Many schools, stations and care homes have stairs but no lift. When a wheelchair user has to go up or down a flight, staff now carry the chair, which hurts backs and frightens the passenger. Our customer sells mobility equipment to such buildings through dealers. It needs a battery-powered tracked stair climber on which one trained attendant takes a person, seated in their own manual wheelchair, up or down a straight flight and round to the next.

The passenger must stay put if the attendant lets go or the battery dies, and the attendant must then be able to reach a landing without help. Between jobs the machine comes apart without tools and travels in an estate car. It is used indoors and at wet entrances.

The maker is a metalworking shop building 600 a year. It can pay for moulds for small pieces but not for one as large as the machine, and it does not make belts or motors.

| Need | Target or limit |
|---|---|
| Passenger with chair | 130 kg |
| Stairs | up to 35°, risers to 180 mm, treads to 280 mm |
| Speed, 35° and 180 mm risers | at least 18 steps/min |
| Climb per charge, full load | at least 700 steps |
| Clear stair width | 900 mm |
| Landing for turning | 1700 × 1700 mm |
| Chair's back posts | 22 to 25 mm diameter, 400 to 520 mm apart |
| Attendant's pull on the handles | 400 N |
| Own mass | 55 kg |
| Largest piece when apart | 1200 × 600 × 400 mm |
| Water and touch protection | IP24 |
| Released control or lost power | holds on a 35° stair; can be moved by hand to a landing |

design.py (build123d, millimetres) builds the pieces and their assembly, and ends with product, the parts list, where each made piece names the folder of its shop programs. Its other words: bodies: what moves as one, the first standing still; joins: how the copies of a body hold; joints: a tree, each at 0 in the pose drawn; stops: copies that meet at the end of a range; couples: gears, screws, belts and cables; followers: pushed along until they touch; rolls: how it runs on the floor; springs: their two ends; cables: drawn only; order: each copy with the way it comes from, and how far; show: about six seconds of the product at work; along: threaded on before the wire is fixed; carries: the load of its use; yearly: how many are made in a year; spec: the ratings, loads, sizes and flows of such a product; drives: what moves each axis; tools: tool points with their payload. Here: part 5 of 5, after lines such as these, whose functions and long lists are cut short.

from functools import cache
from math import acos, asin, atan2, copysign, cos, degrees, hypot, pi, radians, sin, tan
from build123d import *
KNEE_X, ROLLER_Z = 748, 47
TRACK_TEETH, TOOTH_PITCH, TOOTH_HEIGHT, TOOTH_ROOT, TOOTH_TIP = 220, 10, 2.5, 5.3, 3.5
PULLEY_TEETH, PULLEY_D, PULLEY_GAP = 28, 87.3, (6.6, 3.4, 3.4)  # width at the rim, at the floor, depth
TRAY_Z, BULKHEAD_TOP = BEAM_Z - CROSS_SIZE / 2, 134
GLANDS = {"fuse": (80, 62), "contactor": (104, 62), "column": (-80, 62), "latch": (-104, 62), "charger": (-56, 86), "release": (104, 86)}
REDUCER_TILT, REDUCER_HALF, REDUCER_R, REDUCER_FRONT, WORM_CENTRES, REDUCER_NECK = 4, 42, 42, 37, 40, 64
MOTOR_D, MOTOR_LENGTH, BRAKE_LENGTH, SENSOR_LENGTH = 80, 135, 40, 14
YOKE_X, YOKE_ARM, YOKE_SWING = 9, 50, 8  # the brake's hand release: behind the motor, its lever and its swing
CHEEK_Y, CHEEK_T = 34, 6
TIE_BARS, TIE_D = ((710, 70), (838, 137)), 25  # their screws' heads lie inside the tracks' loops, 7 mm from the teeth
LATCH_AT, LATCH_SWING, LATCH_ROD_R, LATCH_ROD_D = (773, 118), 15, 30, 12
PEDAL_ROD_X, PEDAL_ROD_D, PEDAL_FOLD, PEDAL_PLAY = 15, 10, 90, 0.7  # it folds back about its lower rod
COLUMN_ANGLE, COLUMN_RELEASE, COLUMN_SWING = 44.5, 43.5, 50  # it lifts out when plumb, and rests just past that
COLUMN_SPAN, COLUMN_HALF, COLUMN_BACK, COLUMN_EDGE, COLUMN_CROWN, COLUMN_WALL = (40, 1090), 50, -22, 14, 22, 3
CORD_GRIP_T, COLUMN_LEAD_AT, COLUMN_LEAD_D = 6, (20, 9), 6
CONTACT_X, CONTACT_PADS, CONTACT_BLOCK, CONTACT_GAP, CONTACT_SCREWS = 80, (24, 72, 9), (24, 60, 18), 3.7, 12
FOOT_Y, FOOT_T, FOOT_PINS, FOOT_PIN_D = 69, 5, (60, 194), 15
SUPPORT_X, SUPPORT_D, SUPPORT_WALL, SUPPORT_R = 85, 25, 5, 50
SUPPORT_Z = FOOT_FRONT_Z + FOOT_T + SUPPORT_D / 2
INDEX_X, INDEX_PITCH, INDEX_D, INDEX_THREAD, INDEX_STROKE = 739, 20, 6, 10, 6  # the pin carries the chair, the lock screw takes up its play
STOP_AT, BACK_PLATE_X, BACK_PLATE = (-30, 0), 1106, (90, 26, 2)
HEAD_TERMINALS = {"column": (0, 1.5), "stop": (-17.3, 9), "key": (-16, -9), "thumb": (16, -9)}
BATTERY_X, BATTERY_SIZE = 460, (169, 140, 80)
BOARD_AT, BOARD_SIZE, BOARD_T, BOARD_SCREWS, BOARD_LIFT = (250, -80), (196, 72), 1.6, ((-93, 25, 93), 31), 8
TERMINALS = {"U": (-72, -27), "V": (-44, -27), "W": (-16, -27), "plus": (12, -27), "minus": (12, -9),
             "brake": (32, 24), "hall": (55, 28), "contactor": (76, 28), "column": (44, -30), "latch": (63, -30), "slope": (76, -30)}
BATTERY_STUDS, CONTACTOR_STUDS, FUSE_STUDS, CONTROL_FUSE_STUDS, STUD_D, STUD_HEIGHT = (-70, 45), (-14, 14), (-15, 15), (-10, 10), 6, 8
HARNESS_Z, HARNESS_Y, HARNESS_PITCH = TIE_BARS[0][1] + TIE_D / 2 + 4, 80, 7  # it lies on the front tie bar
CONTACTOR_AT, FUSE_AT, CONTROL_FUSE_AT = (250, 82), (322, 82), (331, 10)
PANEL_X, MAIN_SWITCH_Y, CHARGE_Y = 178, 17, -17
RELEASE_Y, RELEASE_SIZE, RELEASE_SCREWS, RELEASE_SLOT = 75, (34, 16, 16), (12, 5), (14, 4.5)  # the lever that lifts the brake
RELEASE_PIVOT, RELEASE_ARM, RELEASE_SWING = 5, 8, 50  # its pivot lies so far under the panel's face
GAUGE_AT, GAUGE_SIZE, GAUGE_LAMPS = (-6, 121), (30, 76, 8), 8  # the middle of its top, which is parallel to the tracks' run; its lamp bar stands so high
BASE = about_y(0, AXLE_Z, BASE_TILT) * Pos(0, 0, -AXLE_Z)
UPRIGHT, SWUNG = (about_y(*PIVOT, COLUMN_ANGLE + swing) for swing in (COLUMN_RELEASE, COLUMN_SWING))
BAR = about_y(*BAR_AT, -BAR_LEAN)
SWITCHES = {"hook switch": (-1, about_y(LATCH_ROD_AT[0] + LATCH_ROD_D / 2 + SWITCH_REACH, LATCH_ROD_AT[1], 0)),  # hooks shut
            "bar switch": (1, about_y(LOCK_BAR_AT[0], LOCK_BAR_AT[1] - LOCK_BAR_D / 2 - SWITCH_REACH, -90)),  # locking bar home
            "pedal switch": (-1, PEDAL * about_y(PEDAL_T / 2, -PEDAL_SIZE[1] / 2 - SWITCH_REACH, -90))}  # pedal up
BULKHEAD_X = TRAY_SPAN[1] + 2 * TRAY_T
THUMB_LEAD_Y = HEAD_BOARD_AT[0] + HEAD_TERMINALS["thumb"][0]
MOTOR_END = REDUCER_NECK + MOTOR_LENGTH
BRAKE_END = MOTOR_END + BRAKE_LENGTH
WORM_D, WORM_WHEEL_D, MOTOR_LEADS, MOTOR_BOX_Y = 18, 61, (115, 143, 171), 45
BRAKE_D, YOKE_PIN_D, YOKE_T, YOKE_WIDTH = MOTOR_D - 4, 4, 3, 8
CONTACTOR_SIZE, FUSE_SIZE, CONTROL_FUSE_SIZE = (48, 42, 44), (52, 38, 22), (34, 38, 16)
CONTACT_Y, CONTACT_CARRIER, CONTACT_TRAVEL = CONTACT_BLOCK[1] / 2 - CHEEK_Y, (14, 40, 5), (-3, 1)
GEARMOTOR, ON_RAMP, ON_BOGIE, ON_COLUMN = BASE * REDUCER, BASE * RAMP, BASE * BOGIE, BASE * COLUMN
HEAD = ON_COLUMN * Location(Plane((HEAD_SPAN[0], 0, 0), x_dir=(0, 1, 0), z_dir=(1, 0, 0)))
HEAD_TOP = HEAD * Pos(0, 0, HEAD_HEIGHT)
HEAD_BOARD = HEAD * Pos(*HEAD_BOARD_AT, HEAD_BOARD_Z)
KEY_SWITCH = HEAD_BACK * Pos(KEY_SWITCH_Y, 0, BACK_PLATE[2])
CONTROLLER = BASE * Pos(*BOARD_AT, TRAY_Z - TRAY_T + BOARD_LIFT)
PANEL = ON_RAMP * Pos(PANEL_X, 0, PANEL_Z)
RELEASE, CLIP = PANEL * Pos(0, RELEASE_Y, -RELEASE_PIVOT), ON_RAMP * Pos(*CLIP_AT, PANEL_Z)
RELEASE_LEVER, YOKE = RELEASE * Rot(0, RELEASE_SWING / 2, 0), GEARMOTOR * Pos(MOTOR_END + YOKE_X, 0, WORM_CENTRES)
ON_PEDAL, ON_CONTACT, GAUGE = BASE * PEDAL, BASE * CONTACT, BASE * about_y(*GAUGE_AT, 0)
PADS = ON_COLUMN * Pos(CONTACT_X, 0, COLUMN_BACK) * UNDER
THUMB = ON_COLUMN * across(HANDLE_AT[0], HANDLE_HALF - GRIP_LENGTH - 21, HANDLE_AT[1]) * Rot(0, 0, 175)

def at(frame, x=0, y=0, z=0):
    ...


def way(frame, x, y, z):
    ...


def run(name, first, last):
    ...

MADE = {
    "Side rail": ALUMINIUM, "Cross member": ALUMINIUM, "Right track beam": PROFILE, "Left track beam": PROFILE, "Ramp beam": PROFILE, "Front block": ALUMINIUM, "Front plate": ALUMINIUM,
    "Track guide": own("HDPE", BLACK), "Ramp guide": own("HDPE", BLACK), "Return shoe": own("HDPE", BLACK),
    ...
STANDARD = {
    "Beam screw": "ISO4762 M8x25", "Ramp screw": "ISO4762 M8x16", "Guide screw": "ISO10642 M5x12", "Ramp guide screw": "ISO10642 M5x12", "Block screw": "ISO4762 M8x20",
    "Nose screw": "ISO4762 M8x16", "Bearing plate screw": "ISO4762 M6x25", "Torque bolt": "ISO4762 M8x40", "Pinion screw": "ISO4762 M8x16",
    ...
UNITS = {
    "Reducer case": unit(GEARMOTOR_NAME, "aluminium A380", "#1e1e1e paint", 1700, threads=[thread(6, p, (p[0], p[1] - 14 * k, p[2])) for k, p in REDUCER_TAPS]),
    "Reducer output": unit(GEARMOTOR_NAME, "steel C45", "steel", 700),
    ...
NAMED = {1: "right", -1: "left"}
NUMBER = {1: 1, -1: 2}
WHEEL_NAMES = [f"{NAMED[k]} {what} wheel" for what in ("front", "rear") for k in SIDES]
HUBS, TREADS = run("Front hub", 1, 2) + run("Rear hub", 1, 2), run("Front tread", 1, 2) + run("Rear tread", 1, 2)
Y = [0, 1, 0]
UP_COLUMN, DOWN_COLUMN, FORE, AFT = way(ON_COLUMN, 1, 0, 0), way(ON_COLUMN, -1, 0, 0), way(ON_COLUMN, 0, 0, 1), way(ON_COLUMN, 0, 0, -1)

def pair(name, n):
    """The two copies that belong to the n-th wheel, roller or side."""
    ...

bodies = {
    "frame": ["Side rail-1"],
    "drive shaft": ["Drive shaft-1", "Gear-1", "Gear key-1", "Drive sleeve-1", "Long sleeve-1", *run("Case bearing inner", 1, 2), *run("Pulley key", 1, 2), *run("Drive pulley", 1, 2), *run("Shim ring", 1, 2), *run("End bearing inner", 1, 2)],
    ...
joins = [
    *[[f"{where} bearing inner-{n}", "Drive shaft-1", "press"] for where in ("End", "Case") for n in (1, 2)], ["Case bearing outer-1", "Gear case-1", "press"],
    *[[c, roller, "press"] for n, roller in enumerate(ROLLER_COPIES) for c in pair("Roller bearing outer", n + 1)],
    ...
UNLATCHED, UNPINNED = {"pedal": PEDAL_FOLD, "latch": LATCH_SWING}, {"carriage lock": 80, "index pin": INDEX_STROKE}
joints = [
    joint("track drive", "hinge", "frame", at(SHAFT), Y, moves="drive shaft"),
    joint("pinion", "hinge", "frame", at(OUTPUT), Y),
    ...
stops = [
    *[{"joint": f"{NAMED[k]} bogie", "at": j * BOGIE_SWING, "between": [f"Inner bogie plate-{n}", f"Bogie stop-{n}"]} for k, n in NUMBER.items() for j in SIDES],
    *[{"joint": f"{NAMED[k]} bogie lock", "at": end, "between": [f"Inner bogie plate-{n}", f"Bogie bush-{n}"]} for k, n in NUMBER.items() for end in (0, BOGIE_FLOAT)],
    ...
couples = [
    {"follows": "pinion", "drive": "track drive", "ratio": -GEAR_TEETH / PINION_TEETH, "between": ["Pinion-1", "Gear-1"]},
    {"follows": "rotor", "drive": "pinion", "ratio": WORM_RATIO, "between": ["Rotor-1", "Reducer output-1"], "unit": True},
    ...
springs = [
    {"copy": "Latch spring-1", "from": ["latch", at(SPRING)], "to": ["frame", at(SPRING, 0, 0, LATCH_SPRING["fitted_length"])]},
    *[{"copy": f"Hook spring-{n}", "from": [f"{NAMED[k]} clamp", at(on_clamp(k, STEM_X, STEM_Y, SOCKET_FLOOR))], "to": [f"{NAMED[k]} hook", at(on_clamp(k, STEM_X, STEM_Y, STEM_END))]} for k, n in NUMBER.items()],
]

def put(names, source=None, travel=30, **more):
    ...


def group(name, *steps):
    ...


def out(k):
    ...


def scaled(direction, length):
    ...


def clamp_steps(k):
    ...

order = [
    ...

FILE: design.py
    group("column",
          group("foot", put("Foot front-1"), put("Foot plate-1", out(1)), put("Locking bar-1", out(-1)), put("Foot plate-2", out(-1)), put("Wheel support-1", FORE, 300)), put("@foot"),
          put(run("Support washer", 1, 2), FORE), put(run("Support screw", 1, 2), FORE, 40), put("Support plug-1", out(1)), put("Support plug-2", out(-1)),
          group("mast", put("Column-1"), put("Cord grip-1", DOWN_COLUMN), put("Contact pads-1", AFT), put(run("Pad screw", 1, 2), AFT), put("Contact seal-1", AFT)), put("@mast", UP_COLUMN, 180),
          put(run("Foot spring", 1, 4), AFT, 40), put(run("Foot sleeve", 1, 4), AFT, 40), put(run("Foot pin", 1, 2), out(1), 160),
          *[step for k, n in NUMBER.items() for step in (put([f"Foot washer-{n}", f"Pin washer-{n}"], out(k)), put(pair("Foot screw", n), out(k)))],
          put("Slider stop-1", AFT), put("Slider-1", UP_COLUMN, 460), put("Slider stop-2", AFT),
          group("crossbar", put("Carriage-1"), put("Crossbar-1", way(ON_COLUMN * BAR, 0, 0, -1), 50)), put("@crossbar", AFT, 90), put(run("Carriage screw", 1, 2), AFT), put(["Index plunger-1", "Index pin-1"], AFT),
          put("Lock screw-1", AFT), put("Lock lever-1", DOWN_COLUMN), *clamp_steps(1), *clamp_steps(-1),
          put(run("Headrest strip", 1, 2), FORE), put(run("Strip screw", 1, 2), FORE),
          group("headrest", put("Headrest slide-1"), put("Friction pad-1", AFT), put("Headrest-1", FORE)), put("@headrest", UP_COLUMN, 110), put(run("Strip screw", 3, 4), FORE),
          put("Handlebar-1", AFT), put("Handlebar saddle-1", AFT), put(run("Saddle screw", 1, 2) + run("Handlebar screw", 1, 2), AFT, 40),
          put(["Thumb switch-1", "Thumb lever-1"], out(1), 150), put("Collar screw-1", way(THUMB, 0, 1, 0), 11), *[step for k, n in NUMBER.items() for step in (put(f"Grip-{n}", out(k), 130), put(f"Handlebar plug-{n}", out(k)), put(f"Grip screw-{n}", DOWN_COLUMN))],
          group("head", put("Control housing-1"), put("Keypad foil-1", UP_COLUMN), put("Head board-1", DOWN_COLUMN, 50), put(run("Head board screw", 1, 2), DOWN_COLUMN, 50),
                put(["Stop switch-1", "Stop button-1"], UP_COLUMN, 40), put("Stop nut-1", DOWN_COLUMN, 60), put("Back plate-1", AFT), put("Key switch-1", way(KEY_SWITCH, 0, 0, 1)), put("Key switch nut-1", path=[scaled(way(KEY_SWITCH, 0, 0, -1), 19), scaled(DOWN_COLUMN, 50)])),
          put("@head", UP_COLUMN), *[put(pair("Housing screw", n), out(k)) for k, n in NUMBER.items()]),
    put("@column", way(BASE * UPRIGHT, 1, 0, 0), 150, turn={"at": at(ON_COLUMN), "axis": Y, "angle": -COLUMN_RELEASE}),
]


def via(frame, point, heading, body="frame"):
    return [body, at(frame, *point), way(frame, *heading)]


def cable(d, colour, *through):
    return {"d": d, "finish": f"{colour} rubber", "through": list(through)}


PX, NX, PY, NY, PZ, NZ = (1, 0, 0), (-1, 0, 0), (0, 1, 0), (0, -1, 0), (0, 0, 1), (0, 0, -1)
STUD_R, FUSE_Z, CONTACTOR_Z, BATTERY_Z = STUD_D / 2, *(TRAY_Z + size[2] + STUD_HEIGHT / 2 for size in (FUSE_SIZE, CONTACTOR_SIZE, BATTERY_SIZE))
CONTROL_FUSE_ENDS = [(CONTROL_FUSE_AT[0] + x, CONTROL_FUSE_AT[1], TRAY_Z + CONTROL_FUSE_SIZE[2] + STUD_HEIGHT) for x in CONTROL_FUSE_STUDS]
BATTERY_STUD_X = BATTERY_X + BATTERY_STUDS[0]


def terminal(name, aside=0):
    return via(CONTROLLER * Pos(aside, 0, 0), (*TERMINALS[name], BOARD_T), NZ)


def head_terminal(name):
    return via(HEAD_BOARD, (*HEAD_TERMINALS[name], 0), PZ, "column")


def lane(n, *xs):
    """Forward along the harness under the seat; lanes count outward, the left ones are negative."""
    return [via(BASE, (x, copysign(HARNESS_Y + HARNESS_PITCH * (abs(n) - 1), n), HARNESS_Z), NX) for x in xs]


def bulkhead(name, *xs):
    """Forward through a gland, and on in line with it."""
    return [via(BASE, (x, *GLANDS[name]), NX) for x in (BULKHEAD_X + 24, BULKHEAD_X - 10, *xs)]


def from_main_switch(n):
    x, y = 4 * (2 * n - 3), HARNESS_Y - 7 + 6 * (n - 1)
    return [via(PANEL, (x, MAIN_SWITCH_Y + 9.2, -31), PY), via(PANEL, (-32, y, -31), NX), via(ON_RAMP, (75, y + 6, 52), NX), *lane(n, KNEE_X, 670)]


def switch_face(name, x, leaving=1):
    k, frame = SWITCHES[name]
    return via(BASE * frame, (x, k * (CHEEK_Y - 10), 0), (0, -k * leaving, 0))


SHEATH = [via(RELEASE, (-RELEASE_SIZE[0] / 2, 0, -RELEASE_ARM), NX), via(ON_RAMP, (75, HARNESS_Y + 2 * HARNESS_PITCH, 52), NX), *lane(3, KNEE_X, 670), *bulkhead("release", 500),
          via(BASE, (400, 62, 127), (-1, -1, 0.1)), via(GEARMOTOR, (BRAKE_END, 0, WORM_CENTRES + YOKE_ARM), NX)]  # of the brake's release cable

# Supply: battery 25.9 V, 40 A fuse, main switch and contactor, in 6 mm2, to the controller. Charger: 29.4 V 5 A to the pack's own fused port.
# Motor: three half bridges, leads U, V, W. A shunt in their common return carries the winding current: the processor reads it, and a comparator blanks the drivers at 40 A, pulse by pulse.
# Thin leads have their own fuses: 2 A beside the contactor for the stop loop's feed, and 1.5 A on the board for the brake, 24 V 0.6 A, and the 5 V module.
# That module gives 0.1 A to the processor, Hall sensors, slope gauge and head board; a second makes 12 V 0.1 A for the gate drivers, from the run line.
# Hall sensors and thermistor: six cores; at 90 C the controller warns, and starts no new flight.
# Slope gauge: three cores; it sounds above 35 degrees, and the controller then drives only back.
# Stop loop, 24 V 0.3 A: main switch, fuse, hook, pedal and bar switches, charging socket, brake release, docking connector, key switch, stop button.
# Its end charges the controller through 50 ohms; only then does the processor close the contactor, whose coil hangs on the loop too.
# Run line: from behind the stop button through the thumb lever's second pole. Let go, it drops the gate drivers and the brake whatever the processor does.
# Key and stop reach the loop's end through a diode, so a short from loop to return at the dock feeds neither the run line nor the armed line, which the processor compares with the loop.
# A rail that stays up with the loop open tells of a welded contact. In a reset, resistors turn the brake's, the contactor's and the drivers' inputs off.
# Column lead, ten cores: loop, return, run, armed, 5 V, ground, up, down, lamp data and clock. Up and down are read as voltages, and anything but idle, key or lever stops the drive.
# The keys choose the direction, and the lever, held the same way, drives.
cables = [
    cable(5, "red", via(BASE, (BATTERY_STUD_X - STUD_R, BATTERY_STUDS[1], BATTERY_Z), NX), via(BASE, (350, 50, 86), NZ), via(BASE, (FUSE_AT[0] + FUSE_STUDS[1], FUSE_AT[1] - STUD_R, FUSE_Z), PY)),
    cable(5, "red", *from_main_switch(1), *bulkhead("fuse", 420), via(BASE, (345, FUSE_AT[1], 92), NX), via(BASE, (FUSE_AT[0] + FUSE_STUDS[0], FUSE_AT[1], FUSE_Z + STUD_HEIGHT / 2), NZ)),
    cable(5, "red", *from_main_switch(2), *bulkhead("contactor", 385), via(BASE, (322, 102, 72), (-1, -0.1, 0.15)), via(BASE, (CONTACTOR_AT[0] + CONTACTOR_STUDS[1] + STUD_R, CONTACTOR_AT[1], CONTACTOR_Z), NX)),
    cable(5, "red", via(BASE, (CONTACTOR_AT[0] + CONTACTOR_STUDS[0], CONTACTOR_AT[1], CONTACTOR_Z + STUD_HEIGHT / 2), PZ), via(BASE, (243, 35, 130), NY), via(BASE, (250, -45, 130), NY), terminal("plus")),
    cable(5, "black", via(BASE, (BATTERY_STUD_X - STUD_R, -BATTERY_STUDS[1], BATTERY_Z), NX), via(BASE, (305, -78, 100), (-1, -0.4, -0.3)), terminal("minus")),
    cable(5, "red", via(BASE, (CONTACTOR_AT[0] + CONTACTOR_STUDS[1], CONTACTOR_AT[1], CONTACTOR_Z + STUD_HEIGHT / 2), PZ), via(BASE, (293, 52, 104), (1, -1, 0)), via(BASE, CONTROL_FUSE_ENDS[0], NZ)),
    cable(2, "red", via(BASE, CONTROL_FUSE_ENDS[1], PZ), via(BASE, (336, -22, 70), NY), terminal("contactor", 2.5)),
    *[cable(4.5, colour, via(GEARMOTOR, (x, -MOTOR_BOX_Y, WORM_CENTRES), NY), terminal(phase)) for x, phase, colour in zip(MOTOR_LEADS, "UVW", ("yellow", "green", "blue"))],
    cable(3.5, "black", via(GEARMOTOR, (MOTOR_END + BRAKE_LENGTH / 2, 2 - MOTOR_D / 2, WORM_CENTRES), NY), terminal("brake")),
    cable(4, "grey", via(GEARMOTOR, (BRAKE_END + SENSOR_LENGTH / 2, -25, WORM_CENTRES), NY), terminal("hall")),
    cable(3, "grey", via(BASE, (CONTACTOR_AT[0] + CONTACTOR_SIZE[0] / 2, 70, 50), PX), via(BASE, (294, 45, 40), (0.5, -1, -0.3)), via(BASE, (306, -5, 36), NY),
          via(BASE, (319, -35, 58), (0.5, -1, 0.1)), terminal("contactor", -1.25)),
    cable(5, "black", via(PANEL, (0, CHARGE_Y - 10, -23), NY), via(PANEL, (-32, 7 - HARNESS_Y, -28), NX), via(ON_RAMP, (75, -HARNESS_Y, 52), NX), *lane(-1, KNEE_X, 690),
          *bulkhead("charger", BATTERY_X + BATTERY_SIZE[0] / 2)),
    cable(3, "black", via(GAUGE, (5, -GAUGE_SIZE[1] / 2, -GAUGE_SIZE[2] / 2), NY), via(BASE, (25, -100, 120), PX), via(BASE, (150, -112, 100), PX), via(BASE, (290, -114, 88), PX), terminal("slope")),
    cable(COLUMN_LEAD_D, "grey", via(ON_CONTACT, (-CONTACT_BLOCK[0] / 2, CONTACT_Y, -CONTACT_BLOCK[2] / 2), NX), via(BASE, (719, CONTACT_Y, 165), NZ), via(BASE, (719, CONTACT_Y, 112), NZ),
          via(BASE, (695, CONTACT_Y, HARNESS_Z), NX), via(BASE, (660, -12, 80), (-1, -0.4, -0.3)), via(BASE, (625, -58, 66), (-0.6, -1, -0.2)), *bulkhead("column", 370), via(BASE, (318, -96, 68), (-1, -0.5, 0)), terminal("column")),
    cable(5, "black", *SHEATH),
    cable(1.5, "grey", via(RELEASE_LEVER, (-2, 0, -RELEASE_ARM), NX, "brake release"), *SHEATH, via(YOKE, (YOKE_WIDTH / 2, 0, YOKE_ARM), NX, "brake yoke")),

    cable(3, "black", via(PANEL, (-6, CHARGE_Y + 8, -14), (-0.6, 0.8, 0)), via(PANEL, (-15, MAIN_SWITCH_Y, -13), PY), via(RELEASE, (-12, -RELEASE_SIZE[1] / 2, -7), PY)),
    cable(3, "black", switch_face("bar switch", 3), via(BASE, (797, 4, 124), (1, -0.3, -0.6)), via(PANEL, (-55, CHARGE_Y, -23), PX), via(PANEL, (-10, CHARGE_Y, -23), PX)),
    cable(3, "black", switch_face("bar switch", -3), via(BASE, (798, 0, 154), PX), switch_face("pedal switch", -3, -1)),
    cable(3, "black", switch_face("pedal switch", 3), via(BASE, (808, -8, 135), NZ), switch_face("hook switch", 4, -1)),
    cable(3, "black", switch_face("hook switch", -3), via(BASE, (784, -10, 72), (-0.7, 0, -1)), via(BASE, (KNEE_X, -18, 72), (-1, 0, 0.4)), via(BASE, (TIE_BARS[0][0], -20, HARNESS_Z - 1), NX),
          via(BASE, (670, -27, 70), (-1, -0.6, -0.5)), via(BASE, (636, -76, 59), (-0.5, -1, 0)), *bulkhead("latch", 400), via(BASE, (335, -104, 72), NX), terminal("latch")),
    cable(COLUMN_LEAD_D, "grey", via(PADS, (-CONTACT_PADS[0] / 2, -COLUMN_LEAD_AT[0], 5), NX, "column"), via(ON_COLUMN, (COLUMN_SPAN[0], COLUMN_LEAD_AT[0], COLUMN_BACK - 5), NX, "column"),
          via(ON_COLUMN, (COLUMN_SPAN[0] - 18, COLUMN_LEAD_AT[0], -9), PZ, "column"),
          *[via(ON_COLUMN, (x, *COLUMN_LEAD_AT), PX, "column") for x in (COLUMN_SPAN[0], COLUMN_SPAN[0] + CORD_GRIP_T)],
          *[via(ON_COLUMN, (x, y, 12), PX, "column") for x, y in ((FOOT_PINS[0] + 2, 18), (FOOT_PINS[1], 5))],
          via(ON_COLUMN, (900, 0, 6), PX, "column"), via(ON_COLUMN, (1028, 20, 0), PX, "column"), head_terminal("column")),
    cable(3, "black", via(HEAD_TOP, (*STOP_AT, -28), NZ, "column"), via(HEAD, (-10, 11, 3), (1, 0.3, 0), "column"), head_terminal("stop")),
    cable(2.5, "black", via(KEY_SWITCH, (0, 0, -20), NZ, "column"), via(HEAD, (-1, 4, 23), (1, 0, -0.3), "column"), via(HEAD, (7, -4, 21), NY, "column"), head_terminal("key")),
    cable(3.5, "black", via(THUMB, (0, -14, 0), NZ, "column"), via(ON_COLUMN, (1084, 44, -52), (1, -0.3, 0), "column"),
          via(ON_COLUMN, (BACK_PLATE_X, THUMB_LEAD_Y, -32), PZ, "column"), via(ON_COLUMN, (BACK_PLATE_X, THUMB_LEAD_Y, COLUMN_BACK - 1), PZ, "column"),
          *[via(ON_COLUMN, point, heading, "column") for point, heading in (((1106, 33, -5), PZ), ((1094, 33, 8), NX), ((1081, 38, -2), NZ), ((1093, 42, -14), PX))], head_terminal("thumb")),
]

LOCKS = {**UNPINNED, **{f"{side} lock knob": 180 for side in NAMED.values()}}
show = [
    {"move": {"pedal": PEDAL_FOLD}, "seconds": 0.25},
    {"move": {"latch": LATCH_SWING}, "seconds": 0.2},
    {"move": {"column tilt": -COLUMN_SWING}, "seconds": 0.8},
    {"move": LOCKS, "seconds": 0.2},
    {"move": {"carriage": -4 * INDEX_PITCH, "headrest": -70, **{f"{side} clamp": 50 for side in NAMED.values()}}, "seconds": 0.6},
    {"move": {"carriage": 0, "headrest": -20, **{f"{side} clamp": 0 for side in NAMED.values()}}, "seconds": 0.6},
    {"move": {**dict.fromkeys(LOCKS, 0), **{f"{side} hook knob": 10 * 360 for side in NAMED.values()}}, "seconds": 0.5},
    {"move": {"column tilt": 0}, "seconds": 0.8},
    {"move": {"latch": 0}, "seconds": 0.15},
    {"move": {"pedal": 0, "thumb lever": 20}, "seconds": 0.25},
    {"move": {"track drive": 360, "roll": PULLEY_TEETH * TOOTH_PITCH}, "seconds": 2.5, "steady": True},
]

product = {
    "name": "Tracked wheelchair stair climber",
    "yearly": 600,
    "pieces": {**{name: {"folder": name.lower().replace(" ", "_"), **kind} for name, kind in MADE.items()}, **{name: {"bought": size, **({"finish": "zinc steel"} if size.startswith("ISO") else {})} for name, size in STANDARD.items()}, **UNITS},
    "bodies": bodies, "joins": joins, "joints": joints, "stops": stops, "couples": couples, "springs": springs, "cables": cables, "order": order,
    "followers": [{"joint": name, "between": [f"Switch plunger-{n}", by], "toward": -1} for n, (name, by) in enumerate(zip(SWITCHES, ("Latch rod-1", "Locking bar-1", "Pedal-1")), 1)]
    + [{"joint": "contact pins", "between": ["Contact pins-1", "Contact pads-1"], "toward": -1}],
    # 1.6 N m x 60 x 0.4 x 2.18 x 0.97 at the pulleys, at 24.5 A; the peak is at the controller's limit of 40 A.
    # 188 kg on 35 degrees asks for 47 N m of lift, 13 for nylon sliding on the guides at a friction of 0.2, and 6 for the return shoes and bearings.
    "drives": [{"joint": "track drive", "by": ["Motor-1", "Rotor-1"], "rated": 81, "peak": 132, "speed": 138, "brake": True}],
    "tools": [{"on": "Wheel support-1", "at": at(ON_COLUMN, SUPPORT_X + 250, 0, SUPPORT_Z + 170), "payload_kg": 130}],
    "rolls": {"along": [1, 0, 0], "wheels": [[name, t] for name, t in zip(WHEEL_NAMES[:2], TREADS)]},  # the tracks' front ends drive it on the level
    "carries": [{"on": ["Wheel support-1"], "newtons": 1275}],
    "show": show,
    "spec": {"grams": 55000, "volts": 25.9, "watts": 500, "ip": 24,
             "loads": [{"joint": "track drive", "newton_metres": 66}, {"on": "Handlebar-1", "newtons": 400, "way": AFT}, {"on": "Crossbar-1", "newtons": 1250, "way": DOWN_COLUMN},
                       *[{"on": hook, "newtons": 350, "way": FORE} for hook in run("Clamp hook", 1, 2)]]},
}
